We want to sell a 1/14 radio-controlled tracked dump truck to people who already run 1/14 excavators and loaders in sand yards. The deck should slew on its tracks and the bed should tip hydraulically. They keep asking for something that carries real loads and doesn't have to turn round to unload. Figure on 120 a year, ready to run. It should sell at about 2,900 euros, so parts and labour have to stay near 1,100.

It has to carry 4 kg of damp sand, climb a 20° bank with it and do at least 0.15 m/s. The deck must turn round and round without a stop, make a half turn in 5 s, and still turn when loaded on a 10° slope. The bed has to tip to at least 50° and dump over the side as well as over the back on level ground. Full, it should be up within 6 s even on a 5 °C morning. Empty, it should come down within 10 s at room temperature. If the radio drops out, everything stops. Our carry case takes 470 x 220 x 275 mm, mirrors and all, and nobody wants to lift more than 8.5 kg. Customers use the short three-cell 11.1 V pack, 75 x 34 x 26.5 mm with an XT60 plug, and want to swap it without tools.

We're a small sheet-metal and machining shop. There's money for one mould in the whole project, and two people do all the assembly, so don't give them thousands of tiny pieces to join.

# The design

**What the sand yard asks for**

Sizes are in mm; x runs forward and z up from the floor. I plan on 8.4 kg empty, 1 kg of it ballast, and 12.4 kg loaded.

- Climbing 20°: 12.4 × 9.81 × sin 20° = 42 N, or 21 N a track.
- Slewing on 10°: the load's centre lies 83 mm behind the slew axis, so 4 × 9.81 × 0.083 × sin 10° = 0.57 N m. The bed adds about 0.2, and the ballast ahead of the axis takes off 1 × 9.81 × 0.150 × sin 10° = 0.26.
- Starting to tip: the load sits 76.5 mm ahead of the bed hinge, which is 3.0 N m. The bed adds about 1.0.

**Four choices that set the layout**

| Choice | Alternative | Why it loses | Taken |
|---|---|---|---|
| Track drive | Motor and reducer both inboard of the frame | 2 + 18 + 20 = 40 mm a side, with 36 mm from centre plane to frame | Motor inboard, reducer inside the belt's width |
| Track | Jointed links, one per sprocket tooth | 126 links a machine, 15,120 a year to join | One moulded belt a side |
| Battery | In the undercarriage | Ahead of the slip ring the centre box has 59 x 72 mm of floor; the pack needs 75 | On the deck, under a lift-off bonnet |
| Bed lift | One 14 mm cylinder in the middle | Its 308 N would land midway on a 6 mm pin between ribs 115 mm apart: 308 × 115 / 4 / 21.2 = 418 MPa | Two 10 mm cylinders beside the ribs |

The deck turns over the belts. Between the belts' top at z = 86 and the bed's underside at z = 134 there are 48 mm, so the 117 mm cylinders must lie down. They lean 8° when the bed is down.

**Tracks that pull without throwing the belt**

Each sprocket runs at a belt radius of 25.35 mm. The climb needs 21 × 0.0254 = 0.53 N m; the drive is rated at 1 N m, with 2.5 peak. A 700 KV motor on 11.1 V through 100:1 idles at 78 rpm. At the 67 rpm planned, the belt does 0.18 m/s.

The sprocket turns on two 686 bearings outside the reducer. Its D-bore takes the torque, and the set screw only keeps it from sliding off.

When reversing at rated torque, the belt pulls its idler with 2 × 39 × cos 14° = 76 N, as its two runs lie 28° apart. Each strut spring is compressed from 43 to 32 mm at 8.9 N/mm, so it holds 98 N and stays put while both belts reverse. In a spin turn only one does, and the axle's overhang puts 76 × 103.5 / 75 = 105 N on its strut, which can then give a little. At the 2.5 N m peak the pull is about 190 N and both give, up to the stop at 1.5 mm. That frees 2.8 mm of belt; whether it still keeps to the sprocket has to be tested. A stone in the belt can push the idler back 1.5 mm. A threaded gland sets the tension.

Eight road wheels hang in pairs on four rockers, which swing 15° each way until an axle tip meets a lug on the frame.

**Turning without a stop**

A 40 x 52 x 7 four-point bearing carries the deck. The worm gear motor gives 0.5 N m at 30 rpm on 12 V. Through 14 and 60 teeth that is 2.1 N m and 7 rpm. On the pack's 11.1 V it is nearer 6.5 rpm, a half turn in 4.6 s. The worm locks itself, so the deck stays put on a slope.

Controllers and battery ride on the deck. Only the six track-motor phases go down, through a slip ring rated at 10 A a way; each track is limited to 2.7 A.

**Lifting the bed, and getting it down again**

At the start the cylinders act 30 mm from the hinge, so 4.0 N m needs 133 N. Two 10 mm bores at the 2 MPa relief setting give 314 N. As the bed rises, the load's lever shrinks faster than the cylinders', so the start is the worst point. The stroke is 25.8 mm for 55°.

The cylinders are single-acting: one supply hose, one tee and no rod seals, which helps the price. An empty raised bed has little weight to push the oil back, so each barrel holds a return spring that gives 22 N at full stroke.

A restrictor in the tee sets the speed. The cylinders take 4.05 ml and it passes about 1.2 ml/s, so the bed is up in 3.4 s. Its orifice is 0.25 mm across and only 0.3 mm long, to pass cold oil.

The foot pin sees the most bending: 157 N × 13 mm on a 6 mm pin is 96 MPa, modest for stainless steel 303. Barrel hoop stress is 2 × 5 / 1 = 10 MPa.

A rotary spool on a micro servo raises, holds or lowers. The pump runs only while raising.

**Pieces for 120 machines a year**

| Pieces | Material | Process | What it asks of the shape |
|---|---|---|---|
| Frame plates, rails, rockers, bed ribs | S235, 3 mm; rockers 6 mm | Laser | Flat profiles; pin holes of rails and ribs drilled in line after welding |
| Ballast | S235, flat bar 60 x 20 | Sawing, drilling | Square ends, four tapped holes |
| Deck, bed, cab, hood | DC01, mostly 1 to 1.5 mm | Laser, folding; bonnet rolled | Straight bends, weld slots |
| Road wheels, sprockets, pedestal, slew hub | Aluminium 6061-T6 | Turning | Round blanks with few milled features |
| Oil tank, valve block | Aluminium 6061-T6 | Milling | Straight drilled oil ways, plugged at the mouth |
| Barrels; heads, feet, pistons | Stainless 304; brass | Sawn tube; turning | Threads and simple bores |
| Slew gear and pinion | Steel C45 | Broaching; hobbing; both hardened | Through teeth |
| Belts | TPU | Injection moulding | Ribs drawn by four slides; belt stretched off its core |
| Roof, seat, covers, mirrors | Resin | Printing | Fine detail, no tool |
| Panes | Acrylic | Laser | Flat |

The belt gets the only mould. Aluminium in the round pieces and thin sheet above keep the mass down.

Motors, reducers, pump, servo, bearings, slip ring, controllers and radio are bought.

**Wires and hose**

The battery plugs into an XT60 on the control board, behind a louvred door. The main switch works a transistor that cuts every load. The hose runs from the valve block under the deck to the tee between the cylinders. Track leads end in plugs behind the belly cover.

**Assembly and service**

1. Weld and paint frames, deck, bed and cab.
2. Fit struts, idlers, drives, rollers and bogies, then roll the belts on with the glands screwed in.
3. Build bearing, gear and slip ring as one unit and screw it under the deck, then the ballast ahead of it.
4. Add power pack, electrics, hood, cab, cylinders and bed, and push the lock pin into the left rail.
5. Bolt the upper works to the centre box from below, plug in the track motors and close the belly.

The bonnet sits on three magnets and lifts by its tab. The pack goes in under a strap.

**Check against the brief**

| Target | Verdict |
|---|---|
| 470 x 220 x 275 mm | Met: 420 x 194 x 246, over mirrors and canopy |
| 8.5 kg | 8.4 kg planned with the ballast, which leaves only 0.1 for oil, wires and track brakes; to be weighed with all three. A full tank takes nearly 0.06 of that, so the slew floor or other plate has to be lightened to make room for the brakes |
| 4 kg payload | Met on lifting force: 133 N needed, 314 N there, less springs and friction. That 4 kg of sand, over 2 litres, stays heaped on the open-tailed bed is to be tested |
| 20° climb | Met on torque: 0.53 of 1 N m, before rolling losses; drag in sand, grip and the loaded machine's balance on its rear bogies to be tested |
| 0.15 m/s | 0.18 planned; to be tested loaded |
| Endless slew, also on 10° | Met: about 0.5 of 2 N m with the bed down, 0.9 with it raised |
| Half turn in 5 s | 4.6 s worked out at 11.1 V; to be tested loaded |
| 50° tip | Met: 55° |
| Up in 6 s at 5 °C | About 5 s estimated; to be tested |
| Down empty in 10 s | About 8 s estimated; to be tested |
| Dumping over the side and the back | Side met on the sums below: 7.1 N m holds against 5.4. Back missed: 6.2 against 6.1 is no margin until cab, hood and track drives are worked in. Both to be tested |
| Radio loss | Missed on a bank, where nothing brakes the tracks. The receiver's failsafe stops all drives and shuts the valve; to be tested |
| Pack swap without tools | Met: 49 mm between controller case and cab for the pack's 34; bonnet, strap and XT60 are undone by hand |
| One mould | Met: the belt |
| Assembly by two people | No track links to join, but about 660 pieces a machine, screws included; the hours for 120 a year have to be timed |
| 1,100 euros | Not costed: bought parts, transmitter included, and labour have to be priced before release; served by the single mould, single-acting cylinders, laser-cut sheet and bought drives |

Weak spots. Ballast and lock pin cure the first and the third; the others stay open:

- Without ballast, side dumping has little or no margin. The machine would go over the outer rims of its road wheels, 81 mm from the middle. If all 4 kg hangs at the raised lip, 119 mm further out, it tips with 4.7 N m and the bed adds 0.7. The other 6 kg, taken at the slew axis, holds only 6 × 9.81 × 0.081 = 4.8 N m. Cab, hood and power pack lie beyond the axis and would have to make up the rest. I don't rely on that: 1 kg of ballast under the deck's nose, 150 mm ahead of the axis, adds 1 × 9.81 × (0.150 + 0.081) = 2.3 N m, which makes 7.1 against 5.4. It is a steel bar of 106 x 60 x 20 beside the left rail, and passes 11 mm above the belts.
- Dumping over the back, the nose may lift. The frame can pitch on its rear bogie pivots, and the raised lip is 131 mm behind them: 5.1 N m if all the sand hangs there, and the bed adds about 1.0. The other 6 kg, taken at the slew axis, holds 6 × 9.81 × 0.069 = 4.1 N m, again helped by cab and hood. The bogies' 15° stops limit the pitch. The ballast adds 1 × 9.81 × 0.219 = 2.1 N m, which makes 6.2 against 6.1; what cab and hood add to that, and what the track drives behind the pivots take off, has to be worked out.
- There is no check valve, so a full raised bed sinks slowly past the spool, by an estimated 1.6° a minute. Before anyone reaches underneath, a 4 mm stainless lock pin has to go in. It is pushed in from outside the bed, past the wall and through the rail's eye and the bed rib, 21.6 mm from the hinge. Even the 4.0 N m of a full bed at the start would load it with only 4.0 / 0.0216 = 185 N, or 15 MPa in shear. The eye's play lets the bed settle by about 2°. With the bed down, the pin is kept in a grommet in the left rail, its knob outside the deck's skirt.
- The tracks have no brake; only the controllers' drag holds the machine on a bank. Each track motor needs a spring-applied brake that current releases. The slip ring's six ways are all taken, so it needs two more to feed them. Loaded on 20°, each brake has to hold 0.53 / 100 = 0.005 N m at the motor. Its place on the motor's shaft, a slip ring that fits and the weight, of which 0.1 kg at most is left, have to be worked out.
- The slew drive has no slip clutch, so a snagged deck loads the gear teeth. The 1.3 A limit caps only the motor's own push. A clutch has to go in ahead of the pinion, or teeth and worm be worked out for a knock.
- There are no position sensors and no stop button. The main switch cuts every load but sits under the bonnet, so a stop has to be put within reach from outside. Whether the bed needs an angle sensor is still to be settled.

**Toppling, rolling away, trapped hands**

Ballast and lock pin are fitted. The track brakes are not yet in the model that follows. It isn't released until they are, until the sum for dumping over the back shows a margin, and until slew drive and stop are dealt with.

design.py (build123d, millimetres) builds the pieces and their assembly, and ends with product, the parts list, where each made piece names the folder of its shop programs. Its other words: bodies: what moves as one, the first standing still; joins: how the copies of a body hold; joints: a tree, each at 0 in the pose drawn; stops: copies that meet at the end of a range; loops: pins that close a linkage; couples: gears, screws, belts and cables; rolls: how it runs on the floor; springs: their two ends; cables: drawn only; order: each copy with the way it comes from, and how far; show: about six seconds of the product at work; along: threaded on before the wire is fixed; yearly: how many are made in a year; spec: the ratings, loads, sizes and flows of such a product; drives: what moves each axis; tools: tool points with their payload; unit: two parts of one bought reducer or screw. Part 1 of 5:

FILE: design.py
"""1/14 radio-controlled crawler dumper with a slewing deck and a hydraulic bed. x forward, y to the left, z up."""

import math
from collections import defaultdict
from contextlib import contextmanager

from build123d import *


X, Y, Z = Vector(1, 0, 0), Vector(0, 1, 0), Vector(0, 0, 1)
SIDE, FRONT, PLAN = Plane.XZ, Plane.YZ, Plane.XY
SIDES = {"left": 1, "right": -1}
PITCH = {1.6: 0.35, 2: 0.4, 2.5: 0.45, 3: 0.5, 4: 0.7, 5: 0.8, 6: 1}  # metric coarse
CLEAR = {1.6: 1.8, 2: 2.4, 2.5: 2.9, 3: 3.4, 4: 4.5, 6: 6.2}
CSK = 2.24  # ISO 10642 head over thread diameter
PANEL, PLATE, HEAVY = 1, 1.5, 3  # sheet thicknesses
CLINCH_HOLE = 4.2  # for a self-clinching nut M3


def ring(pcd, count, first=0, centre=(0, 0)):
    """Points evenly spaced on a circle."""
    return [polar(centre, pcd / 2, first + 360 * k / count) for k in range(count)]


def polar(start, length, angle):
    return (start[0] + length * math.cos(math.radians(angle)), start[1] + length * math.sin(math.radians(angle)))


# Running gear: (x, z) of each axis, and distances from the centre plane
TRACK_Y, BELT_W, BELT_T, RIB_H = 66, 46, 2.5, 3
BELT_RIBS, RIB_FOOT, RIB_TOP = 126, 4.6, 1.8
WINDOW_L, WINDOW_W = 5.2, 5.4
GUIDE_H, GUIDE_FOOT, GUIDE_TOP, GUIDE_GAP, GUIDE_W = 3.5, 4, 1.4, 6.6, 3
SPROCKET, SPROCKET_R, SPROCKET_TIP, SPROCKET_TEETH, SPROCKET_W = (-166, 56), 24.1, 29.5, 12, 4  # its pitch is that of the belt's windows
IDLER, IDLER_R, IDLER_W, IDLER_SPOKES = (167.5, 55.5), 23.5, 5, 6
ROLLER, ROLLER_R, ROLLER_W = (5, 70.7), 10, 24
WHEEL_R, WHEEL_W, WHEEL_DISH = 21, 30, 6.5
WHEEL_Z = RIB_H + BELT_T + WHEEL_R
PIVOTS = {"front": (81, 45.5), "rear": (-71, 45.5)}
ROCKER_ARM, ROCKER_DROP, ROCKER_Y, ROCKER_T = 35, PIVOTS["front"][1] - WHEEL_Z, 44, 6
WHEEL_BORE = 8.99  # seat of the 684 bearings, N7
PIVOT_WASHER, ROLLER_WASHER = (3.2, 12, 0.8), (2.7, 10, 0.8)  # wider than the bushes, so that they hold rocker and roller
PIVOT_PLAY = 0.4  # end play of a rocker, which is painted plate as rolled
ROCK, STOP_PIN = 15, 2.8  # each way, until the axle's tip meets a lug of the frame
FRAME_Y, FRAME_TOP, FRAME_BOTTOM, FRAME_TIP = 36, 78, 45.5, 155
FRAME_OUT = FRAME_Y + HEAVY
FORK_ROOT = 40  # the frame's lower edge at the front pivot, from where it tapers to the tip: this prong carries the strut of a reversing belt
TIE = (-102, 72.5)
BOX_T, BOX_REAR, BOX_KNEE, BOX_FRONT, BOX_NOSE, BOX_BOTTOM = 2, -55, 48, 70, 74, 48
BELLY_SCREW_Y, BELLY_SCREW_Z, BOX_LEAD_HOLE = 22, 53, (29, 64)
HUB_COVER_SCREWS = ring(15, 2)

# Track drive: outrunner, planetary reducer and two bearings on the sprocket's axis
CAN_Y, CAN_D, CAN_FLOOR, CAN_SPIGOT = 24, 40, 2, 31.5
MOTOR_D, TRACK_MOTOR_L, MOTOR_SCREWS = 28, 18, ring(19, 4, 45)
DRIVE_SCREWS = ring(36, 4, 45)
REDUCER_Y, REDUCER_D, REDUCER_L, REDUCER_RATIO, REDUCER_SCREWS = 45, 25, 20, 100, ring(20, 3, 90)
HOUSING_END, DRUM_Y, DRUM_FACE, SPROCKET_SET_Y = 76, 54, 84.5, 86.8
SPROCKET_COVER_SCREWS, SHAFT_D, SHAFT_FLAT = ring(31, 8, 22.5), 6, 2.5

# Idler struts
STRUT_PIN, STRUT_D, STRUT_Y, STRUT_BORE = 98, 12, FRAME_Y + HEAVY / 2, 7.25
STRUT_FLOOR, STRUT_SPRING, STRUT_SPRING_FREE, STRUT_WASHER = 109, 32, 43, (2.2, 7, 0.8)
STRUT_COIL = (1.3, 6.9, 18)  # wire, outside, active coils: preloaded to 100 N, and a reversing belt pulls its idler with 76 N at rated torque
RECOIL, EYE_D, EYE_L, EYE_W, EYE_HOLE = 1.5, 11, 12, 6, 6.2  # the recoil frees 2.8 of belt; the axle swivels in the eyes
AXLE_D, AXLE_HALF = 5.96, 79
PIN_CLIP, PIN_GROOVE, PIN_END = (4, 9, 0.7), 0.8, 2.5  # DIN 6799, size 4

# Slew
SLEW_X, PEDESTAL_D, PEDESTAL_TOP, PEDESTAL_PCD = -2, 68, 103, 58
SLEW_BEARING, SLEW_BEARING_Z = (40, 52, 7), 87
GEAR_Z = SLEW_BEARING_Z + SLEW_BEARING[2]
MODULE, RING_TEETH, PINION_TEETH, SHIFT, BACKLASH = 0.8, 60, 14, 0.3, 0.06
RING_D, RING_W, PINION_L, PINION_SET = 65, 8, 12.5, 9.3
GEAR_CENTRES = MODULE * (RING_TEETH - PINION_TEETH) / 2
PINION_X, PINION_HOLE = SLEW_X + GEAR_CENTRES, 14.2  # the hole in floor and mount leaves the teeth room to set the backlash
PEDESTAL_SCREWS, RING_SCREWS = ring(PEDESTAL_PCD, 6, 30), ring(PEDESTAL_PCD, 6)
HUB_SCREWS, CLAMP_SCREWS, HUB_SPIGOT = ring(32, 6)[1:], ring(24, 3, 90), 20
SLIP_RING_SCREWS, SLIP_FLANGE_D, SLIP_FLANGE, SLIP_BODY, SLIP_ROTOR_D, SLIP_OUT = ring(35, 3, 90), 44, 2.4, 24, 7.8, 11
PEDESTAL_SPIGOT, PEDESTAL_FLOOR, ROTOR_GROMMET = (48, 1.5), 4, 9.5
MOTOR_PLUG, MOTOR_PLUG_AT = (13.6, 5.3, 11), (-38, 64)  # MR30
WORM_BOX, WORM_END, WORM_OUT, WORM_HOLES = (46, 32, 25), 14.5, 14, [(x, y) for x in (-8, 25) for y in (-9, 9)]
MOUNT_SCREWS = [(7, -21), (7, 21), (54, -15.5), (54, 15.5)]

# Deck
DECK_Z, DECK_REAR, DECK_FRONT, DECK_Y, SKIRT_Z = 119, 12, 206, 91, 109.5
DECK_UNDER = DECK_Z - PLATE
GUARD_LEG, GUARD_CUT, GUARD_Z = 30, 8, 100.5
RAIL_Y, RAIL_BOTTOM = 61, 104
FLOOR_TOP = RAIL_BOTTOM + HEAVY
MOTOR_Z = FLOOR_TOP + HEAVY
HINGE, CYLINDER_FOOT, TOW_EYE = (-161.5, 137), (-155.5, 107.5), (-178, 123)
PANEL_X, PANEL_T, PANEL_TAB = -166, 2, (112, 119)
TAIL_LAMPS = {"red": [(-33, 133), (33, 133)], "white": [(12.5, 134.5)]}
TREAD_X, TREAD_SCREWS, TREAD_NOTCH = (183.5, 197), [(189, -80), (189, -19)], (197, -52)
WELL_END, WELL_Y, TRIM_X = 92, 20, (69, 85)
SPEAKER, SWITCH = (188, -45), (116, -56.5)
BALLAST, BALLAST_H = ((95, 201), (0.5, 60.5)), 20  # 1 kg of steel, its middle 150 ahead of the slew axis
BALLAST_SCREWS = [(x, y) for x in (118, 178) for y in (12, 48)]

# Bed
TIP, BED_Y, BED_FLOOR_T, BORDER_T = 55, 88.5, 1.2, 2
BED_KINK, BED_FOOT, BED_KNEE, BED_ROOT = (-120, 135.5), (-23.5, 135.5), (5, 172.5), (5, 221)
TAIL_SLOPE, TAIL_L, CANOPY_SLOPE, CANOPY_L = 15, 85, 18, 60.5
BED_TAIL, BED_BROW = polar(BED_KINK, TAIL_L, 180 - TAIL_SLOPE), polar(BED_ROOT, CANOPY_L, CANOPY_SLOPE)
WALL_LOWER, WALL_TAIL, WALL_HEAD = [(-206, 149.5), (-120, 127.5), (-20, 127.5), (16, 170)], (-193, 200.5), (16, 218)
BORDER_SCREWS = [(-186, 197), (-86, 206), (11.5, 214), (12, 172.5), (-38, 131.5), (-120, 131.5), (-199, 152.5)]
RIB_Y, BEARER_X, CYLINDER_TOP = 57.5, -28.5, (-40, 124.3)
HINGE_RELIEF = 6.5  # lets drill, screw and key past the walls on the hinge axis, and the lock pin behind it
LOCK_D, LOCK_L, LOCK_STOW = 4, 36, (30, 112.5)  # the pin that holds the raised bed, and its place in the rail while the bed is down
LOCK_EYE = polar(HINGE, math.dist(HINGE, TOW_EYE), math.degrees(math.atan2(TOW_EYE[1] - HINGE[1], TOW_EYE[0] - HINGE[0])) - TIP)  # meets the rail's eye when the bed is up

# Cylinders, along their axis from the foot pin
CYLINDER_Y, PIN_D, BORE, BARREL_D, ROD_D, CAP_D = 48, 6, 10, 12, 5, 14
PORT_AT, PORT_FACE, BARREL_FROM, BARREL_TO, HEAD_FROM, HEAD_FLOOR, HEAD_TO, ROD_EYE_L = 10, 5.6, 15, 90, 83, 92, 97, 13
PISTON_L, PISTON_NOSE, ROD_STUD, ROD_TAP, PORT_TAP = 50, 42, 5.5, 6.5, 5.2  # the nose guides the spring and ends the stroke
CLOSED = math.dist(CYLINDER_FOOT, CYLINDER_TOP)
LEAN = math.degrees(math.atan2(CYLINDER_TOP[1] - CYLINDER_FOOT[1], CYLINDER_TOP[0] - CYLINDER_FOOT[0]))
CRANK = math.degrees(math.atan2(CYLINDER_TOP[1] - HINGE[1], CYLINDER_TOP[0] - HINGE[0]))
RAISED = polar(HINGE, math.dist(HINGE, CYLINDER_TOP), CRANK + TIP)
STROKE, SWING = math.dist(CYLINDER_FOOT, RAISED) - CLOSED, math.degrees(math.atan2(RAISED[1] - CYLINDER_FOOT[1], RAISED[0] - CYLINDER_FOOT[0])) - LEAN
PISTON_FRONT = HEAD_FLOOR - STROKE
ROD_L = CLOSED - ROD_EYE_L - PISTON_FRONT
RETURN_SPRING, RETURN_SPRING_FREE, RETURN_COIL = PISTON_NOSE + STROKE, 76, (1, 9.4, 26)  # 5 to 22 N each: they bring the empty bed down

# Power pack
PACK_Y, TANK_X, TANK_TOP, BLOCK_FRONT, BLOCK_TOP, TOWER_TOP = (32, 76), (21, 66), 195, 99.5, 140, 165
TANK_BADGE, TANK_SEAM = ((27, 56), (125, 135)), (DECK_Z + 4, 0.3)  # the seam's height and depth
TANK_SCREWS = [(25.5, 123), (25.5, 158), (41, 191), (62, 191), (62, 158), (62, 122.5)]
GALLERY, SPOOL, SPOOL_D, SPOOL_TOP = 2.5, (93, 44), 8, 136.5
VALVE_TURN, SLOT_W, SPOOL_PLAY = 45, 1, 0.01  # the shut valve has 1.4 of land to each port
SPLINE_TEETH, SPLINE_D, SPLINE_ROOT, SPLINE_L = 21, 4.8, 4.3, 3  # the servo's output
RESTRICTOR = (1.5, 2.5, 5)  # bore, outside, length
ORIFICE_D, ORIFICE_L = 0.25, 0.3  # in the restrictor's floor, and short, so that cold oil passes: the bed rises in 3 s, and sinks in 4 s loaded and 8 s empty
WORK_Z, PRESSURE_Z, RETURN_Z, SEAT_Z, RELIEF_Y, BANJO_Y = 124.5, 129.3, 135.5, 132.5, 71.2, 64
PUMP_X, PUMP_W, PUMP_PORTS, PUMP_SCREWS, PUMP_TOP, PUMP_MOTOR_L = 78, 17, (44, 54), (39.5, 58.5), 167, 22
PUMP_GEAR, PUMP_CENTRES, PUMP_GEAR_Z = 7.2, 6, (150, 154.5)  # two gears of 10 teeth, module 0.6
PUMP_AXIS = (PUMP_X + PUMP_CENTRES / 2, sum(PUMP_PORTS) / 2)  # the motor stands on the front gear
GASKET_T, GASKET_GAP = 1, 0.8  # the lid squeezes it by a fifth
TIE_SCREWS, TIE_TAP, PACK_SCREWS = [(36, 133.3), (66.7, 134.5)], 5.5, [(85, 51), (72, 70)]
SIGHT_Y, SIGHT_Z, FILLER = 69, (147, 184), (51, 58)
SERVO_EARS, SERVO_SPACER_L, SPACER_L = (-8.6, 19.2), 5, 8
RELIEF_SPRING, RELIEF_SPRING_FREE = 18, 23

# Electrics
TRAY_X, TRAY_Y, STANDOFF_L = (21, 73), (-60, 27), 20
TRAY_SCREWS = [(x, y) for x in (24.5, 69.5) for y in (-55, 23.5)]
RECEIVER, RECEIVER_SIZE, STRAP_W, STRAP_T = (47, -22), (33, 47, 15), 16, 0.8
BATTERY, BATTERY_AT, BATTERY_STRAP = (75, 34, 26.5), (123.5, -32.5, DECK_Z + STRAP_T), (136, 25)  # under the bonnet; the strap's x and width
CASE_X, CASE_Y, CASE_TOP, CASE_DEEP = (23, 105), -62, 174, 13.5
CASE_SCREWS, CASE_EAR, CASE_PORT = [(32, -70), (94, -70)], (-79, 143.5), ((-71, -66.5), (146, 151))
BOARD_X, BOARD_Z, BOARD_SIZE, BOARD_T, BOARD_GAP = 64.5, 148, (78, 46), 1.6, 4
BOARD_FACE, BOARD_SCREWS = CASE_Y - PANEL - BOARD_GAP - BOARD_T, [(x, y) for x in (-35.5, 20) for y in (-19.5, 19.5)]
CONTROLLERS = {"pump": (47, -26.5), "left": (47, -39), "right": (47, -51.5)}
BOARD_LEADS = {"battery": (30.5, 13), "pump": (6, 8), "left": (0, 8), "right": (-6, 8), "slew": (29, -18), "switch": (13, -18), "receiver": (2.5, -18), "speaker": (-7.5, -18), "tail": (-16.5, -18), "cab": (-26.5, -18)}
LEAD_PITCH, BOARD_LAMPS = 6, [(x, 15) for x in (-11.5, -3, 5.5)]
XT60, XT60_PITCH, XT60_LEG, PLUG_GRIP, XT60_SHROUD = (15.5, 8.2), 7.2, 2.7, 8, (2.2, 16.4)  # the shroud's ends, from the legs
PLUG = (BOARD_X + BOARD_LEADS["battery"][0], BOARD_FACE - XT60[1] / 2, BOARD_Z + BOARD_LEADS["battery"][1])

# Hood
HOOD_Y, HOOD_INNER, HOOD_TOP, HOOD_REAR = 85, -13.5, 194, 20
BONNET_FROM, BONNET_CREST, BONNET_NOSE, HOOD_TOE = 107.5, 113, (171.5, 171), (178, DECK_Z)
BONNET_R = ((BONNET_NOSE[0] - BONNET_CREST) ** 2 + (HOOD_TOP - BONNET_NOSE[1]) ** 2) / (2 * (HOOD_TOP - BONNET_NOSE[1]))
BONNET_ANGLE = math.degrees(math.asin((BONNET_NOSE[0] - BONNET_CREST) / BONNET_R))
BONNET_BROW, BONNET_BEND = (BONNET_CREST + BONNET_R * math.tan(math.radians(BONNET_ANGLE / 2)), HOOD_TOP), BONNET_R - 3  # the rolls leave both ends straight
BONNET_Y, BONNET_TAB, BONNET_LIP, LID_END = (0.2 - HOOD_Y, -16), (-63, -38.5), 2.5, BONNET_FROM - 0.5
MAGNET, LID_MAGNETS, CATCH_SLOPE = (12, 6, 3), (-68, -32), 40
NOSE_LEAN = math.degrees(math.atan2(HOOD_TOE[0] - BONNET_NOSE[0], BONNET_NOSE[1] - HOOD_TOE[1]))
NOSE_SCREWS, NOSE_LATCH = [(-80, 5), (-17.5, 5)], [(-56, 41.5), (-45, 41.5)]
HATCH_X, HATCH_Z, HATCH_HINGES, DOOR_GAP = (30, 129), (125, 182), (132.5, 174.5), 0.3
HATCH_SWING, DOOR_SWING, NAIL_NOTCH = 150, 160, ((119, 127), 2)
HATCH_SCREWS, HATCH_BAR_SCREW, HATCH_CATCH = [(39, 132), (39, 175), (120, 132), (120, 175)], (80, 153.5), (HATCH_X[1], 153.5)
LOUVRE_X, LOUVRE_Z, LOUVRE_H = [(36, 77.5), (82.5, 123)], [132.7 + 10.4 * k for k in range(5)], 6.2
HOOD_SIDE_SCREWS, HOOD_SIDE_PLATES = [(-8.5, 125.5), (161.5, 142.5)], [(134, 135), (134, 170)]
HOOD_DECK_SCREWS, FOOT_SCREWS = [(40, -79.5), (150, -79.5), (52, 79.5), (88, 79.5)], [(171, -70), (171, -27)]
LID_SCREWS = [(x, y) for x in (28, 96) for y in (-79, -21)]
COWL_TOP, COWL_INNER, COWL_FRONT, COWL_FACET = 202, 21, 88, 4
COWL_NOTCHES, COWL_TRIM_SCREW = [(25.5, 35), (79, 87)], (25, 76)
COWL_SCREWS = [(x, z) for x in (24, 93.5) for z in (155.5, 189.5)] + [(-9.5, 123.5), (41.5, 123.5), (93.5, 123.5)]
COWL_TOP_SCREWS, COWL_LATCH, COWL_PLATES = [(25, 28), (76, 28)], (28.5, 164), [(49.5, 164), (49.5, 183.5)]
VENT_PITCH, VENT_W = 2.9, 1.3
EXHAUST, EXHAUST_SCREWS, AIR_CLEANER = (78.5, 72), [(-7.8, 0), (7.8, 0)], (32, -44)
RIGHT_ARM_SCREWS, ARM_T, ARM_ROOT, ARM_TURN, ARM_REACH, RIGHT_MIRROR_Z = [(174, 167.3), (175, 159)], 2, 179, 17, 17, 186.5
MIRROR_FACE, MIRROR_GLASS = -4, (8, 12, 0.5)  # half width, half height, thickness
HINGE_HOLES, HINGE_AXIS = (3, 2.3), 0.9  # leaf holes from the pin and from the middle; pin above the seat

# Cab
CAB_Y, CAB_REAR, CAB_TOE, CAB_BROW = (-13, 85), 100, (200.5, 120.5), (193.5, 226.5)
CAB_MID = sum(CAB_Y) / 2
CAB_LEAN = math.degrees(math.atan2(CAB_TOE[0] - CAB_BROW[0], CAB_BROW[1] - CAB_TOE[1]))
ROOF_ARC = [(CAB_REAR, 228), (148, 232.5), CAB_BROW]
CAB_FLOOR_Z, CAB_SCREWS = DECK_Z + SPACER_L, [(x, y) for x in (113, 185) for y in (-3, 75)]
ROOF_SCREWS, ROOF_RIBS, BEACONS = [(115, 227.2), (179, 226.2)], 17, [(148, CAB_MID - 35.7), (148, CAB_MID + 35.7)]
BEACON_Z = 231
DOOR_X, DOOR_HINGES, DOOR_CATCH = 139, (145.5, 212), (194.5, 138.5)
DOOR = [(DOOR_X, 129.5), (152, 129.5), (163, 124.5), (196, 124.5, 1), (185.5, 223, 2), (163, 226.5, 150), (DOOR_X, 227)]
DOOR_PANEL_SCREWS = [(163, 142), (163, 146.5)]
WINDOWS = {  # opening, and the two screws of its pane
    "door": ([(145, 160), (186.5, 153), (180.5, 220.5), (145, 223)], [(162.5, 221.5), (166, 157)]),
    "quarter": ([(107, 169), (131, 166), (131, 224), (107, 221.5)], [(120, 222.5), (120, 167.8)]),
    "side rear": ([(107, 198), (131, 197), (131, 224), (107, 221.5)], [(107, 210.5), (131, 210.5)]),
    "side front": ([(142, 196), (185.5, 188), (182.5, 220.5), (142, 225)], [(142, 210.5), (182.8, 205)]),
    "rear": ([(-1, 197.5), (73, 197.5), (73, 222), (-1, 222)], [(-1, 209), (73, 209)]),
}
PANE_LAP, DOOR_PANE_LAP = 2.5, 0.9
CAB_VENT, CAB_VENT_SCREWS = (117, 140.5), [(x, z) for x in (-9.7, 9.7) for z in (-6, 6)]
SCREEN_Y, SCREEN_H = (-5, 77), (19.5, 96)  # heights along the front wall
WIPER_RIVETS, WIPER_T, RIVET_D = [(-3.5, 48), (1.5, 48)], 0.5, 1
WIPER_SCREWS, BROW_SCREWS, HEADLAMPS = [(35.5, 15), (41, 15)], [(4, 100.5), (60, 100.5)], [(-6, 98), (78, 98)]
GRAB_SCREWS, LEFT_MIRROR = [(190.3, 221.5), (197.8, 130.5)], (210, CAB_Y[1] + ARM_T / 2, 198.5)
SEAT_X, CONSOLE_X = 146, 186
SEAT_SCREWS, CONSOLE_SCREWS = [(-10, 0), (10, 0)], [(0, -4.5), (0, 4.5)]


# Sketch helpers
def wire(points):
    """A closed wire through (u, v) corners; a third number rounds the corner."""
    edges, ends = [], []
    for k, p in enumerate(points):
        here = Vector(p[:2])
        back, on = (Vector(points[k - 1][:2]) - here).normalized(), (Vector(points[(k + 1) % len(points)][:2]) - here).normalized()
        half, r = math.radians(back.get_angle(on)) / 2, p[2] if len(p) > 2 else 0
        ends.append((here + back * (r / math.tan(half)), here + on * (r / math.tan(half))))
        if r:
            edges.append(Edge.make_three_point_arc(ends[-1][0], here + (back + on).normalized() * (r / math.sin(half) - r), ends[-1][1]))
    edges += [Edge.make_line(a[1], b[0]) for a, b in zip(ends, ends[1:] + ends[:1]) if (a[1] - b[0]).length > 1e-6]
    return Wire(edges)


def outline(plane, points):
    with BuildSketch(plane) as sketch:
        add(Face(wire(points)))
    return sketch.sketch


def oblong(plane, u, v, r=0):
    return outline(plane, [(u[0], v[0], r), (u[1], v[0], r), (u[1], v[1], r), (u[0], v[1], r)])


def circles(plane, points, d):
    with BuildSketch() as sketch:
        Circle(d / 2)
    return Sketch([plane.location * Pos(*p) * sketch.face() for p in points])


def slots(plane, points, length, width, angle=0):
    with BuildSketch() as sketch:
        SlotOverall(length, width, rotation=angle)
    return Sketch([plane.location * Pos(*p) * sketch.face() for p in points])


def together(*sketches):
    return Sketch([face for sketch in sketches for face in sketch.faces()])


def spanner_flats(across, low, high):
    """Cuts two flats on the round piece in hand."""
    extrude(together(*[oblong(PLAN.offset(low), sorted((s * across / 2, s * across)), (-across, across)) for s in (-1, 1)]), high - low, mode=Mode.SUBTRACT)


def pierced(sheet, *openings):
    return Face(sheet.face().outer_wire(), [face.outer_wire() for face in together(*openings).faces()])


def shifted(points, by, closed=True):
    """Each corner moved so that every side lies `by` further to its left."""
    out = []
    for k, p in enumerate(points):
        pairs = [(points[i], points[(i + 1) % len(points)]) for i in (k - 1, k) if closed or 0 <= i < len(points) - 1]
        normals = [Z.cross(Vector(b[:2]) - Vector(a[:2])).normalized() for a, b in pairs]
        moved = Vector(p[:2]) + (normals[0] + normals[-1]) * (by / (1 + normals[0].dot(normals[-1])))
        out.append((moved.X, moved.Y, *p[2:]))
    return out


def folded(plane, points, t, r):
    """The section of a bent sheet: one skin through the points, thickness t to their left, inside radius r."""
    other, near, far = shifted(points, t, False), [], []
    for k, (p, q) in enumerate(zip(points, other)):
        bend = 0 < k < len(points) - 1
        left = bend and (Vector(p) - Vector(points[k - 1])).cross(Vector(points[k + 1]) - Vector(p)).Z > 0
        near.append((*p, bend * (r + t * left)))
        far.append((*q, bend * (r + t * (not left))))
    return outline(plane, near + far[::-1])


def chamfered(profile):
    """A turned profile as (radius, z); it is given as (diameter, z), and a third number chamfers the corner."""
    corners, out = [Vector(p[0] / 2, p[1]) for p in profile], []
    for k, (p, here) in enumerate(zip(profile, corners)):
        ends = [here + (corners[i % len(corners)] - here).normalized() * p[2] for i in (k - 1, k + 1)] if len(p) > 2 else [here]
        out += [(e.X, e.Y) for e in ends]
    return out


def turned(profile):
    return outline(SIDE, chamfered(profile))


def tube(bore, outside, length):
    return [(bore, 0), (outside, 0), (outside, length), (bore, length)]


def drilled(d, depth):
    """The profile of a drilled hole, from z = 0 down to its point."""
    return [(0, 0), (d, 0), (d, -depth), (0, -depth - 0.3 * d)]


def tapped(d, depth, pitch=None):
    """A blind thread with the drilled hole below it."""
    pitch = pitch or PITCH[d]
    return [(0, 0), (d, 0), (d, -depth)] + [(a, b - depth) for a, b in drilled(d - pitch, 2.5 * pitch)[1:]]


def countersunk(d, depth):
    return [(0, 0), (CSK * d, 0), (CLEAR[d], (CLEAR[d] - CSK * d) / 2), (CLEAR[d], -depth), (0, -depth)]


def at(point, axis=Z, x_dir=None):
    """A place whose own z points along the axis."""
    axis = Vector(axis)
    return Location(Plane(Vector(point), x_dir or (X - axis * axis.X if abs(axis.X) < 0.9 else Y), axis))


def holes(profile, points, axis):
    """Holes of one profile, entering at the points from the side that the axis points to."""
    with BuildPart() as hole:
        revolve(turned(profile), Axis.Z)
    return [at(p, axis) * hole.part for p in points]


def level(points, z):
    return [(*p, z) for p in points]


def beside(points, y):
    return [(p[0], y, p[1]) for p in points]


def moved(points, by):
    return [(p[0] + by[0], p[1] + by[1]) for p in points]


def involute(teeth, inner, outer, thick, first=0):
    """Corners of a toothed outline between two radii, with that tooth thickness on the pitch circle."""
    pitch_r, pressure = MODULE * teeth / 2, math.radians(20)
    inv = lambda a: math.tan(a) - a
    half = lambda r: math.degrees(thick / (2 * pitch_r) + inv(pressure) - inv(math.acos(min(1, pitch_r * math.cos(pressure) / r))))
    radii = [inner + (outer - inner) * k / 3 for k in range(4)]
    flanks = [(r, -half(r)) for r in radii] + [(r, half(r)) for r in radii[::-1]]
    return [polar((0, 0), r, first + 360 * k / teeth + a) for k in range(teeth) for r, a in flanks]


def revolved(profile):
    with BuildPart() as part:
        revolve(turned(profile), Axis.Z)
    return part.part


# Undercarriage
def belt_path():
    """Straights and arcs of the belt's middle line, anticlockwise from the top of the sprocket."""
    rear, front = PIVOTS["rear"][0] - ROCKER_ARM, PIVOTS["front"][0] + ROCKER_ARM
    wheels = [(SPROCKET, SPROCKET_R), ((rear, WHEEL_Z), WHEEL_R), ((front, WHEEL_Z), WHEEL_R), (IDLER, IDLER_R), (ROLLER, ROLLER_R)]
    wheels = [(c, r + BELT_T / 2) for c, r in wheels]
    normals = [math.degrees(math.atan2(b[1] - a[1], b[0] - a[0]) - math.acos((r - s) / math.dist(a, b))) for (a, r), (b, s) in zip(wheels, wheels[1:] + wheels[:1])]
    return [(c, r, normals[k - 1], (normals[k] - normals[k - 1]) % 360) for k, (c, r) in enumerate(wheels)]


def belt_inside():
    arcs = [[Vector(polar(c, r - BELT_T / 2, start + span * f)) for f in (0, 0.5, 1)] for c, r, start, span in belt_path()]
    return Wire([e for a, b in zip(arcs, arcs[1:] + arcs[:1]) for e in (Edge.make_three_point_arc(*a), Edge.make_line(a[2], b[0]))])


def belt_stations():
    """Point and outward direction at each rib, the first one straight behind the sprocket."""
    path, runs = belt_path(), []
    for (c, r, start, span), (c2, r2, leave, _) in zip(path, path[1:] + path[:1]):
        runs.append((math.radians(span) * r, lambda s, c=c, r=r, a=start: (polar(c, r, a + math.degrees(s / r)), a + math.degrees(s / r))))
        runs.append((math.dist(polar(c, r, leave), polar(c2, r2, leave)), lambda s, p=polar(c, r, leave), a=leave: (polar(p, s, a + 90), a)))
    loop, stations = sum(run[0] for run in runs), []
    for k in range(BELT_RIBS):
        s = (math.radians((180 - path[0][2]) % 360) * path[0][1] + loop * k / BELT_RIBS) % loop
        for length, place in runs:
            if s <= length:
                stations.append(place(s))
                break
            s -= length
    return stations


def belt_tooth(station, low, foot, high, top):
    point, angle = station
    return [polar(polar(point, out, angle), along, angle + 90) for out, along in ((low, -foot / 2), (high, -top / 2), (high, top / 2), (low, foot / 2))]


def make_belt():
    stations, skin = belt_stations(), BELT_T / 2
    tread = Face(wire([p for station in stations for p in belt_tooth(station, skin, RIB_FOOT, skin + RIB_H, RIB_TOP)]), [belt_inside()])
    guides = [Face(wire(belt_tooth(station, 0.3 - skin, GUIDE_FOOT, -skin - GUIDE_H, GUIDE_TOP))) for station in stations]
    windows = [Face(wire(belt_tooth(station, -BELT_T, WINDOW_L, BELT_T + RIB_H, WINDOW_L))) for station in stations[::2]]
    with BuildPart() as belt:
        extrude(SIDE.offset(BELT_W / 2) * tread, BELT_W, dir=Y, clean=False)
        extrude([SIDE.offset(y) * guide for y in (GUIDE_GAP / 2 + GUIDE_W, -GUIDE_GAP / 2) for guide in guides], GUIDE_W, dir=Y, clean=False)
        extrude([SIDE.offset(WINDOW_W / 2) * window for window in windows], WINDOW_W, dir=Y, clean=False, mode=Mode.SUBTRACT)
    return belt.part


def frame_lugs():
    """The flat that each wheel axle's tip meets at the end of the bogie's swing."""
    reach, dip = math.hypot(ROCKER_ARM, ROCKER_DROP), math.degrees(math.atan2(ROCKER_DROP, ROCKER_ARM))
    dx, dz = polar((0, 0), reach, ROCK - dip)
    return [(x + way * dx, z + dz + STOP_PIN / 2) for x, z in PIVOTS.values() for way in (-1, 1)]


def make_frame_plate():
    slot = (IDLER[1] - STRUT_D / 2 - 0.2, IDLER[1] + STRUT_D / 2 + 0.2)
    with BuildPart() as plate:
        extrude(outline(SIDE, [(SPROCKET[0], SPROCKET[1] - 19), (-130, FRAME_BOTTOM, 40), PIVOTS["front"], (PIVOTS["front"][0], FORK_ROOT), (FRAME_TIP, slot[0] - 3, 1),
                               (FRAME_TIP, slot[1] + 3, 1), (70, FRAME_TOP, 100), (-130, FRAME_TOP, 100), (SPROCKET[0], SPROCKET[1] + 19)]), HEAVY)
        extrude(circles(SIDE, [SPROCKET], CAN_D + 3), HEAVY)
        extrude(circles(SIDE, PIVOTS.values(), 25), HEAVY)
        for x, z in frame_lugs():
            extrude(outline(SIDE, [(x - 3, z, 1), (x + 3, z, 1), (x + 8, FRAME_BOTTOM + 1.5), (x - 8, FRAME_BOTTOM + 1.5)]), HEAVY)
        extrude(oblong(SIDE, (STRUT_PIN + 5.5, FRAME_TIP + 2), slot, 1), HEAVY, mode=Mode.SUBTRACT)
        for points, d in (([SPROCKET], CAN_SPIGOT + 0.3), (moved(DRIVE_SCREWS, SPROCKET), CLEAR[2]), (PIVOTS.values(), CLEAR[6]), ([ROLLER], 4.1), ([(STRUT_PIN, IDLER[1])], 3.1), ([TIE, (104, 67)], 3.2)):
            extrude(circles(SIDE, points, d), HEAVY, mode=Mode.SUBTRACT)
    return plate.part


def make_centre_box():
    with BuildPart() as box:
        extrude(folded(SIDE, [(BOX_FRONT, BOX_BOTTOM), (BOX_FRONT, BOX_NOSE), (BOX_KNEE, FRAME_TOP), (BOX_REAR, FRAME_TOP), (BOX_REAR, BOX_BOTTOM)], BOX_T, BOX_T), FRAME_Y, both=True)
        for points, d in (([(0, 0)], PEDESTAL_SPIGOT[0] + 0.3), (PEDESTAL_SCREWS, CLEAR[3])):
            extrude(circles(PLAN.offset(FRAME_TOP), moved(points, (SLEW_X, 0)), d), -BOX_T, mode=Mode.SUBTRACT)
        extrude(circles(FRONT, [(s * BELLY_SCREW_Y, BELLY_SCREW_Z) for s in (-1, 1)], CLEAR[3]), BOX_FRONT, both=True, mode=Mode.SUBTRACT)
        extrude(circles(FRONT.offset(BOX_REAR), [(s * BOX_LEAD_HOLE[0], BOX_LEAD_HOLE[1]) for s in (-1, 1)], 7), BOX_T, mode=Mode.SUBTRACT)  # motor leads
    return box.part


def make_belly_cover():
    rear, front = BOX_REAR + BOX_T, BOX_FRONT - BOX_T
    with BuildPart() as cover:
        extrude(folded(SIDE, [(rear, 58), (rear, FRAME_BOTTOM), (front, FRAME_BOTTOM), (front, 58)], PLATE, PLATE), FRAME_Y - 0.5, both=True)
        extrude(circles(FRONT, [(s * BELLY_SCREW_Y, BELLY_SCREW_Z) for s in (-1, 1)], CLINCH_HOLE), BOX_FRONT, both=True, mode=Mode.SUBTRACT)
        extrude(circles(PLAN, [(rear + 12, 0), (front - 12, 0)], 4.5), BOX_BOTTOM, mode=Mode.SUBTRACT)  # drains
    return cover.part


STUB_BODY = ROCKER_Y - FRAME_OUT - PIVOT_PLAY / 2
STUB_END = STUB_BODY + ROCKER_T + PIVOT_PLAY
BOGIE_STUB = [(0, -8), (6, -8, 0.6), (6, -2), (4.6, -2), (4.6, 0), (15, 0, 0.3), (15, STUB_BODY, 0.3), (5.97, STUB_BODY), (5.97, STUB_END, 0.3), (0, STUB_END)]
STUB_FLATS = (13, 0, STUB_BODY)  # across, from, to


def make_bogie_stub():
    with BuildPart() as stub:
        revolve(turned(BOGIE_STUB), Axis.Z)
        spanner_flats(*STUB_FLATS)
        add(holes(tapped(3, 6), [(0, 0, STUB_END)], Z), mode=Mode.SUBTRACT)
    return stub.part


def make_rocker():
    axles = [(way * ROCKER_ARM, -ROCKER_DROP) for way in (-1, 1)]
    with BuildPart() as rocker:
        extrude(outline(SIDE, [(-61, -ROCKER_DROP - 6, 6), (61, -ROCKER_DROP - 6, 6), (0, 11, 9)]), ROCKER_T)
        extrude(circles(SIDE, [(0, 0)], 19), ROCKER_T)
        extrude(circles(SIDE, axles, 13), ROCKER_T)
        extrude(circles(SIDE, [(0, 0)], 10), ROCKER_T, mode=Mode.SUBTRACT)
        extrude(circles(SIDE, axles, 4.1), ROCKER_T, mode=Mode.SUBTRACT)
    return rocker.part


# Wheel and axle are measured from the wheel's inner rim and the rocker's outer face
WHEEL_Y = TRACK_Y - WHEEL_W / 2
WHEEL_FACE, WHEEL_SEAT = WHEEL_W - WHEEL_DISH, 9
WHEEL = [(7.6, 4.5), (26, 4.5), (37, 0), (2 * WHEEL_R, 0, 0.5), (2 * WHEEL_R, 4.5), (25, 9.5), (25, WHEEL_W - 9.5), (2 * WHEEL_R, WHEEL_W - 4.5), (2 * WHEEL_R, WHEEL_W, 0.5),
         (37.5, WHEEL_W), (25, WHEEL_FACE), (WHEEL_BORE, WHEEL_FACE, 0.3), (WHEEL_BORE, WHEEL_SEAT), (7.6, WHEEL_SEAT)]
AXLE_SEAT = WHEEL_Y + WHEEL_SEAT - ROCKER_Y - ROCKER_T
AXLE_CLIP = AXLE_SEAT + WHEEL_FACE - WHEEL_SEAT + 0.1
WHEEL_AXLE = [(0, -14), (STOP_PIN, -14, 0.3), (STOP_PIN, -10), (4, -10, 0.4), (4, 0), (7.5, 0, 0.3), (7.5, 4), (5.4, 5), (5.4, AXLE_SEAT), (3.99, AXLE_SEAT), (3.99, AXLE_CLIP), (3.2, AXLE_CLIP),
              (3.2, AXLE_CLIP + 0.65), (3.99, AXLE_CLIP + 0.65), (3.99, AXLE_CLIP + 1.8, 0.3), (0, AXLE_CLIP + 1.8)]  # DIN 6799 groove 3.2
AXLE_FLATS = (6, 0, 5)
WHEEL_SPACER = tube(4.1, 5.5, WHEEL_FACE - WHEEL_SEAT - 8)  # between the inner rings


def make_road_wheel():
    with BuildPart() as wheel:
        revolve(turned(WHEEL), Axis.Z)
        add(holes(tapped(2, 4), level(HUB_COVER_SCREWS, WHEEL_FACE), Z), mode=Mode.SUBTRACT)
    return wheel.part


def make_wheel_axle():
    with BuildPart() as axle:
        revolve(turned(WHEEL_AXLE), Axis.Z)
        spanner_flats(*AXLE_FLATS)
    return axle.part


def make_wheel_spacer():
    return revolved(WHEEL_SPACER)


def dummy_bolts(z, points, d):
    with BuildSketch(PLAN.offset(z)) as sketch:
        with Locations(*points):
            RegularPolygon(d / 2, 6)
    return sketch.sketch


def make_hub_cover():
    with BuildPart() as cover:
        revolve(turned([(7.8, 0), (22.5, 0), (22.5, 1.2, 0.3), (11, 1.2), (11, 3, 0.4), (6.5, 3), (6.5, 5, 0.6), (2.4, 5), (1.4, 4.4), (0, 4.4), (0, 2.3), (7.8, 2.3)]), Axis.Z)
        extrude(dummy_bolts(1.2, [p for p in ring(19, 12) if abs(p[1]) > 1], 1.5), 0.7)
        extrude(dummy_bolts(3, ring(8.5, 6), 1), 0.4)
        extrude(circles(PLAN, HUB_COVER_SCREWS, CLEAR[2]), 2, mode=Mode.SUBTRACT)
    return cover.part


def make_pivot_cover():
    with BuildPart() as cover:
        revolve(turned([(12.6, 0), (17, 0), (17, 3.8, 0.4), (0, 3.8), (0, 3), (12.6, 3)]), Axis.Z)
        extrude(dummy_bolts(3.8, ring(10, 6, 30), 2.4), 0.8)
    return cover.part


def make_pivot_ring():
    with BuildPart() as collar:
        revolve(turned([(15.4, 0), (25, 0), (25, 1.5, 0.3), (15.4, 1.5)]), Axis.Z)
        extrude(dummy_bolts(1.5, ring(20.5, 12), 1.7), 0.7)
    return collar.part


ROLLER_Y = TRACK_Y - ROLLER_W / 2
ROLLER_DISH = 3
TOP_ROLLER = [(9, 0, 0.3), (2 * ROLLER_R, 0, 0.4), (2 * ROLLER_R, 2.5), (12, 5), (12, ROLLER_W - 5), (2 * ROLLER_R, ROLLER_W - 2.5), (2 * ROLLER_R, ROLLER_W, 0.4), (17.5, ROLLER_W),
              (10.5, ROLLER_W - ROLLER_DISH), (9, ROLLER_W - ROLLER_DISH)]
ROLLER_SEAT = ROLLER_Y - FRAME_OUT - 0.1
ROLLER_END = ROLLER_SEAT + ROLLER_W - ROLLER_DISH + 0.2
ROLLER_STUB = [(0, -7.5), (4, -7.5, 0.4), (4, 0), (19, 0, 0.3), (19, 2, 0.3), (8.5, 2), (8.5, ROLLER_SEAT, 0.3), (4.97, ROLLER_SEAT), (4.97, ROLLER_END, 0.3), (0, ROLLER_END)]
ROLLER_FLATS = (7, ROLLER_SEAT - 4, ROLLER_SEAT)


def make_top_roller():
    return revolved(TOP_ROLLER)


def make_roller_stub():
    with BuildPart() as stub:
        revolve(turned(ROLLER_STUB), Axis.Z)
        spanner_flats(*ROLLER_FLATS)
        add(holes(tapped(2.5, 6), [(0, 0, ROLLER_END)], Z), mode=Mode.SUBTRACT)
    return stub.part


CAN_L = FRAME_Y - CAN_Y
MOTOR_CAN = [(0, 0), (CAN_D, 0, 1), (CAN_D, CAN_L), (CAN_SPIGOT + 0.05, CAN_L, 0.3), (CAN_SPIGOT + 0.05, CAN_FLOOR), (0, CAN_FLOOR)]
CAN_LEAD_HOLE = (4.5, 4.5)  # diameter, height


def make_motor_can():
    with BuildPart() as can:
        revolve(turned(MOTOR_CAN), Axis.Z)
        extrude(circles(PLAN, MOTOR_SCREWS, CLEAR[3]), CAN_FLOOR, mode=Mode.SUBTRACT)
        add(holes(tapped(2, 6), level(DRIVE_SCREWS, CAN_L), Z), mode=Mode.SUBTRACT)
        extrude(circles(FRONT, [(0, CAN_LEAD_HOLE[1])], CAN_LEAD_HOLE[0]), CAN_D, mode=Mode.SUBTRACT)
    return can.part


BEARING_SEAT, IDLER_SEAT = 12.99, 13.03  # 686 bearings: pressed into the housing, bonded into the idler
HOUSING_FLANGE, HOUSING_L, HOUSING_FLOOR = 12, HOUSING_END - FRAME_OUT, REDUCER_Y + REDUCER_L - FRAME_OUT
GEAR_HOUSING = [(29.5, -4.5), (CAN_SPIGOT, -4.5, 0.3), (CAN_SPIGOT, 0), (44, 0, 0.5), (44, HOUSING_FLANGE, 0.5), (30, HOUSING_FLANGE), (30, HOUSING_L, 0.5), (BEARING_SEAT, HOUSING_L, 0.3),
                (BEARING_SEAT, HOUSING_L - 10), (11, HOUSING_L - 10), (11, HOUSING_FLOOR), (REDUCER_D + 0.1, HOUSING_FLOOR), (REDUCER_D + 0.1, 6, 0.5), (29.5, 6)]
HOUSING_CBORE = (4.2, 2.5)


def make_gear_housing():
    with BuildPart() as housing:
        revolve(turned(GEAR_HOUSING), Axis.Z)
        extrude(circles(PLAN, DRIVE_SCREWS, CLEAR[2]), HOUSING_FLANGE, mode=Mode.SUBTRACT)
        extrude(circles(PLAN.offset(HOUSING_FLOOR), REDUCER_SCREWS, CLEAR[2]), HOUSING_L, mode=Mode.SUBTRACT)
        extrude(circles(PLAN.offset(HOUSING_L), REDUCER_SCREWS, HOUSING_CBORE[0]), -HOUSING_CBORE[1], mode=Mode.SUBTRACT)
    return housing.part


DRUM_L, DRUM_WEB, DISC_AT = DRUM_FACE - DRUM_Y, HOUSING_END + 0.5 - DRUM_Y, TRACK_Y - SPROCKET_W / 2 - DRUM_Y
SPROCKET_BLANK = [(35, 0), (40, 0, 0.4), (40, DISC_AT), (2 * SPROCKET_TIP, DISC_AT), (2 * SPROCKET_TIP, DISC_AT + SPROCKET_W), (40, DISC_AT + SPROCKET_W), (40, DRUM_L, 0.5), (16, DRUM_L),
                  (16, DRUM_L + 4.6, 0.3), (2 * SHAFT_FLAT, DRUM_L + 4.6), (2 * SHAFT_FLAT, DRUM_WEB), (35, DRUM_WEB)]


def sprocket_outline():
    with BuildSketch() as teeth:
        Circle(SPROCKET_R)
        with PolarLocations(0, SPROCKET_TEETH):
            Polygon((SPROCKET_R - 1, -2.1), (SPROCKET_TIP + 1, -1.1), (SPROCKET_TIP + 1, 1.1), (SPROCKET_R - 1, 2.1), align=None)
        Circle(SPROCKET_TIP - 0.3, mode=Mode.INTERSECT)
    return teeth.sketch


def sprocket_bore():
    """The D of the reducer's shaft carries the torque; the set screw only holds the sprocket on."""
    with BuildSketch() as bore:
        Circle(SHAFT_D / 2 + 0.01)
        with Locations((SHAFT_FLAT + 0.01, 0)):
            Rectangle(SHAFT_D, SHAFT_D, align=(Align.MIN, Align.CENTER), mode=Mode.SUBTRACT)
    return bore.sketch

def make_sprocket():
    with BuildPart() as sprocket:
        revolve(turned(SPROCKET_BLANK), Axis.Z)
        extrude(sprocket_outline(), 2 * DRUM_L, mode=Mode.INTERSECT)
        extrude(sprocket_bore(), 2 * DRUM_L, mode=Mode.SUBTRACT)
        add(holes(tapped(2, 4), level(SPROCKET_COVER_SCREWS, DRUM_L), Z), mode=Mode.SUBTRACT)
        extrude(circles(FRONT, [(0, SPROCKET_SET_Y - DRUM_Y)], 3), 10, mode=Mode.SUBTRACT)
    return sprocket.part


def make_sprocket_cover():
    with BuildPart() as cover:
        revolve(turned([(21.5, 0), (36, 0), (36, 1, 0.2), (25, 1), (25, 6.2, 0.6), (12.4, 6.2), (12.4, 5.9), (10.8, 5.9), (10.8, 6.2), (0, 6.2), (0, 4.9), (21.5, 4.9)]), Axis.Z)
        extrude(dummy_bolts(6.2, ring(21, 10), 1.4), 0.5)
        extrude(circles(PLAN, SPROCKET_COVER_SCREWS, CLEAR[2]), 1, mode=Mode.SUBTRACT)
    return cover.part


def make_idler():
    half = 180 / IDLER_SPOKES
    with BuildPart() as idler:
        extrude(circles(PLAN, [(0, 0)], 2 * IDLER_R), IDLER_W)
        with BuildSketch() as windows:
            Circle(IDLER_R - 4.5)
            Circle(9.3, mode=Mode.SUBTRACT)
            with PolarLocations(IDLER_R / 2, IDLER_SPOKES, start_angle=half):
                Rectangle(IDLER_R, 3.2, mode=Mode.SUBTRACT)
            fillet(windows.vertices(), 1.2)
        extrude(amount=IDLER_W, mode=Mode.SUBTRACT)
        extrude(circles(PLAN, [(0, 0)], IDLER_SEAT), IDLER_W, mode=Mode.SUBTRACT)
    return idler.part


IDLER_Y = TRACK_Y - IDLER_W / 2
INNER_SLEEVE_L, OUTER_SLEEVE_L = IDLER_Y - STRUT_Y - EYE_W / 2, AXLE_HALF - IDLER_Y - IDLER_W - 0.2
INNER_SLEEVE = [(6.1, 0), (8, 0, 0.2), (8, INNER_SLEEVE_L, 0.2), (6.1, INNER_SLEEVE_L)]
OUTER_SLEEVE = [(6.1, 0), (8, 0), (8, 0.6), (10, 0.6, 0.2), (10, OUTER_SLEEVE_L, 0.3), (6.1, OUTER_SLEEVE_L)]


def clipped_pin(d, half):
    """A plain bar with the groove of an E-clip that far to each side of its middle."""
    end = [(d, half), (PIN_CLIP[0], half), (PIN_CLIP[0], half + PIN_GROOVE), (d, half + PIN_GROOVE), (d, half + PIN_END, 0.4), (0, half + PIN_END)]
    return [(p[0], -p[1], *p[2:]) for p in end[::-1]] + end


def make_idler_axle():
    return revolved(clipped_pin(AXLE_D, AXLE_HALF))


def make_inner_sleeve():
    return revolved(INNER_SLEEVE)


def make_outer_sleeve():
    return revolved(OUTER_SLEEVE)


STRUT_L, STRUT_SLIT, STRUT_TAP, GLAND_PITCH = FRAME_TIP - STRUT_PIN, (3.3, 5.8), 10, 0.75
STRUT_TUBE = [(0, -4), (10, -4, 1), (10, 8), (STRUT_D, 10), (STRUT_D, STRUT_L, 0.5), (8, STRUT_L), (8, STRUT_L - STRUT_TAP), (STRUT_BORE, STRUT_L - STRUT_TAP),
              (STRUT_BORE, STRUT_FLOOR - STRUT_PIN), (0, STRUT_FLOOR - STRUT_PIN)]
ROD_FOOT = STRUT_FLOOR + STRUT_SPRING + STRUT_WASHER[2]
GLAND_IN, GLAND_NOSE, GLAND_OUT = FRAME_TIP - ROD_FOOT, 5, IDLER[0] - EYE_L / 2 - RECOIL - FRAME_TIP
STRUT_GLAND = [(5.03, -GLAND_IN), (7, -GLAND_IN, 0.2), (7, GLAND_NOSE - GLAND_IN), (8, GLAND_NOSE - GLAND_IN + 0.5), (8, GLAND_OUT, 0.4), (5.03, GLAND_OUT)]
GLAND_FLATS, STRUT_ROD_L, STRUT_ROD_TAP = (7, GLAND_OUT - 3, GLAND_OUT), IDLER[0] - ROD_FOOT, 5.5
STRUT_ROD = [(0, -STRUT_ROD_L), (4.98, -STRUT_ROD_L, 0.3), (4.98, -EYE_L / 2), (EYE_D, -EYE_L / 2, 1), (EYE_D, EYE_L / 2, 2.5), (0, EYE_L / 2)]
EYE_FLATS = (EYE_W, -EYE_L / 2, EYE_L / 2)


def make_strut_tube():
    with BuildPart() as strut:
        revolve(turned(STRUT_TUBE), Axis.Z)
        extrude(oblong(FRONT, (-STRUT_SLIT[0] / 2, STRUT_SLIT[0] / 2), (-5, STRUT_SLIT[1])), STRUT_D, both=True, mode=Mode.SUBTRACT)
        extrude(circles(SIDE, [(0, 0)], 3.1), STRUT_D, both=True, mode=Mode.SUBTRACT)
    return strut.part


def make_strut_gland():
    """The spring holds the rod's washer against its nose: screwed out, it tightens the belt."""
    with BuildPart() as gland:
        revolve(turned(STRUT_GLAND), Axis.Z)
        spanner_flats(*GLAND_FLATS)
    return gland.part


def make_strut_rod():
    """The axle passes along its own x."""
    with BuildPart() as rod:
        revolve(turned(STRUT_ROD), Axis.Z)
        spanner_flats(*EYE_FLATS)
        extrude(circles(FRONT, [(0, 0)], EYE_HOLE), EYE_W, both=True, mode=Mode.SUBTRACT)
        add(holes(tapped(2, STRUT_ROD_TAP), [(0, 0, -STRUT_ROD_L)], -Z), mode=Mode.SUBTRACT)
    return rod.part


def make_strut_spring():
    return revolved(tube(STRUT_COIL[1] - 2 * STRUT_COIL[0], STRUT_COIL[1], STRUT_SPRING))


# Slew
PEDESTAL_H, BEARING_AT, GEAR_AT = PEDESTAL_TOP - FRAME_TOP, SLEW_BEARING_Z - FRAME_TOP, GEAR_Z - FRAME_TOP
PEDESTAL_HOLE, FLOOR_AT = 25, SLIP_FLANGE + PEDESTAL_FLOOR
PEDESTAL = [(SLIP_FLANGE_D + 0.1, -PEDESTAL_SPIGOT[1], 0.3), (PEDESTAL_SPIGOT[0], -PEDESTAL_SPIGOT[1], 0.5), (PEDESTAL_SPIGOT[0], 0), (PEDESTAL_D, 0, 0.4), (PEDESTAL_D, PEDESTAL_H, 0.3), (RING_D + 0.05, PEDESTAL_H, 0.3),
            (RING_D + 0.05, GEAR_AT), (SLEW_BEARING[1], GEAR_AT, 0.3), (SLEW_BEARING[1], BEARING_AT), (48, BEARING_AT), (48, FLOOR_AT), (PEDESTAL_HOLE, FLOOR_AT), (PEDESTAL_HOLE, SLIP_FLANGE), (SLIP_FLANGE_D + 0.1, SLIP_FLANGE)]


def make_pedestal():
    """Its spigot finds the centre box, and its recess centres the slip ring on the bearing."""
    with BuildPart() as pedestal:
        revolve(turned(PEDESTAL), Axis.Z)
        extrude(circles(PLAN.offset(SLIP_FLANGE), SLIP_RING_SCREWS, 3), PEDESTAL_FLOOR, mode=Mode.SUBTRACT)
        add(holes(tapped(3, 7), level(PEDESTAL_SCREWS, 0), -Z) + holes(tapped(2.5, 7), level(RING_SCREWS, GEAR_AT), Z), mode=Mode.SUBTRACT)
    return pedestal.part


TOOTH = MODULE * (math.pi / 2 + 2 * SHIFT * math.tan(math.radians(20)))
RING_TIP, RING_ROOT = MODULE * (RING_TEETH / 2 - 1 + SHIFT) + 0.05, MODULE * (RING_TEETH / 2 + 1.25 + SHIFT)
RING_GAPS = involute(RING_TEETH, RING_TIP, RING_ROOT, TOOTH + BACKLASH)
RING_BLANK = [(2 * RING_TIP - 0.2, 0), (RING_D, 0, 0.4), (RING_D, RING_W, 0.4), (2 * RING_TIP - 0.2, RING_W)]
PINION_TIP, PINION_ROOT = MODULE * (PINION_TEETH / 2 + 1 + SHIFT), MODULE * (PINION_TEETH / 2 - 1.25 + SHIFT)
PINION_BORE = 6.03
PINION_BLANK = tube(PINION_BORE, 2 * PINION_TIP, PINION_L)


def make_ring_gear():
    with BuildPart() as gear:
        revolve(turned(RING_BLANK), Axis.Z)
        extrude(outline(PLAN, RING_GAPS), RING_W, mode=Mode.SUBTRACT)
        add(holes(countersunk(2.5, RING_W), level(RING_SCREWS, RING_W), Z), mode=Mode.SUBTRACT)
    return gear.part


def make_pinion():
    with BuildPart() as pinion:
        extrude(outline(PLAN, involute(PINION_TEETH, PINION_ROOT, PINION_TIP, TOOTH - BACKLASH)), PINION_L)
        extrude(circles(PLAN, [(0, 0)], PINION_BORE), PINION_L, mode=Mode.SUBTRACT)
        extrude(circles(FRONT, [(0, PINION_SET)], 3), -10, mode=Mode.SUBTRACT)
    return pinion.part


HUB_H, HUB_SEAT, HUB_POCKET = RAIL_BOTTOM - SLEW_BEARING_Z, SLEW_BEARING[2], (14, 1.2)
SLEW_HUB = [(10, 0, 0.5), (SLEW_BEARING[0], 0, 0.4), (SLEW_BEARING[0], HUB_SEAT), (43.5, HUB_SEAT), (43.5, HUB_H, 0.3), (HUB_SPIGOT, HUB_H), (HUB_SPIGOT, HUB_H + 2.5, 0.4), (10, HUB_H + 2.5, 0.5)]


def make_slew_hub():
    with BuildPart() as hub:
        revolve(turned(SLEW_HUB), Axis.Z)
        extrude(slots(PLAN.offset(HUB_SEAT + HUB_POCKET[1]), [(GEAR_CENTRES + 5, 0)], HUB_POCKET[0] + 10, HUB_POCKET[0]), HUB_H, mode=Mode.SUBTRACT)
        add(holes(tapped(3, 6.5), level(HUB_SCREWS, HUB_H), Z) + holes(tapped(2.5, 5), level(CLAMP_SCREWS, 0), -Z), mode=Mode.SUBTRACT)
    return hub.part


def make_bearing_clamp():
    with BuildPart() as clamp:
        extrude(circles(PLAN, [(0, 0)], 43.5), -BOX_T)
        extrude(circles(PLAN, [(0, 0)], ROTOR_GROMMET), -BOX_T, mode=Mode.SUBTRACT)  # a grommet turns the slip ring's rotor and lets it float
        add(holes(countersunk(2.5, BOX_T), level(CLAMP_SCREWS, -BOX_T), -Z), mode=Mode.SUBTRACT)
    return clamp.part


# Deck
def vents(first, columns, rows, step):
    """Slot centres: columns `step` apart, each with its rows."""
    return [(first[0] + step * c, first[1] + VENT_PITCH * r) for c in columns for r in rows]
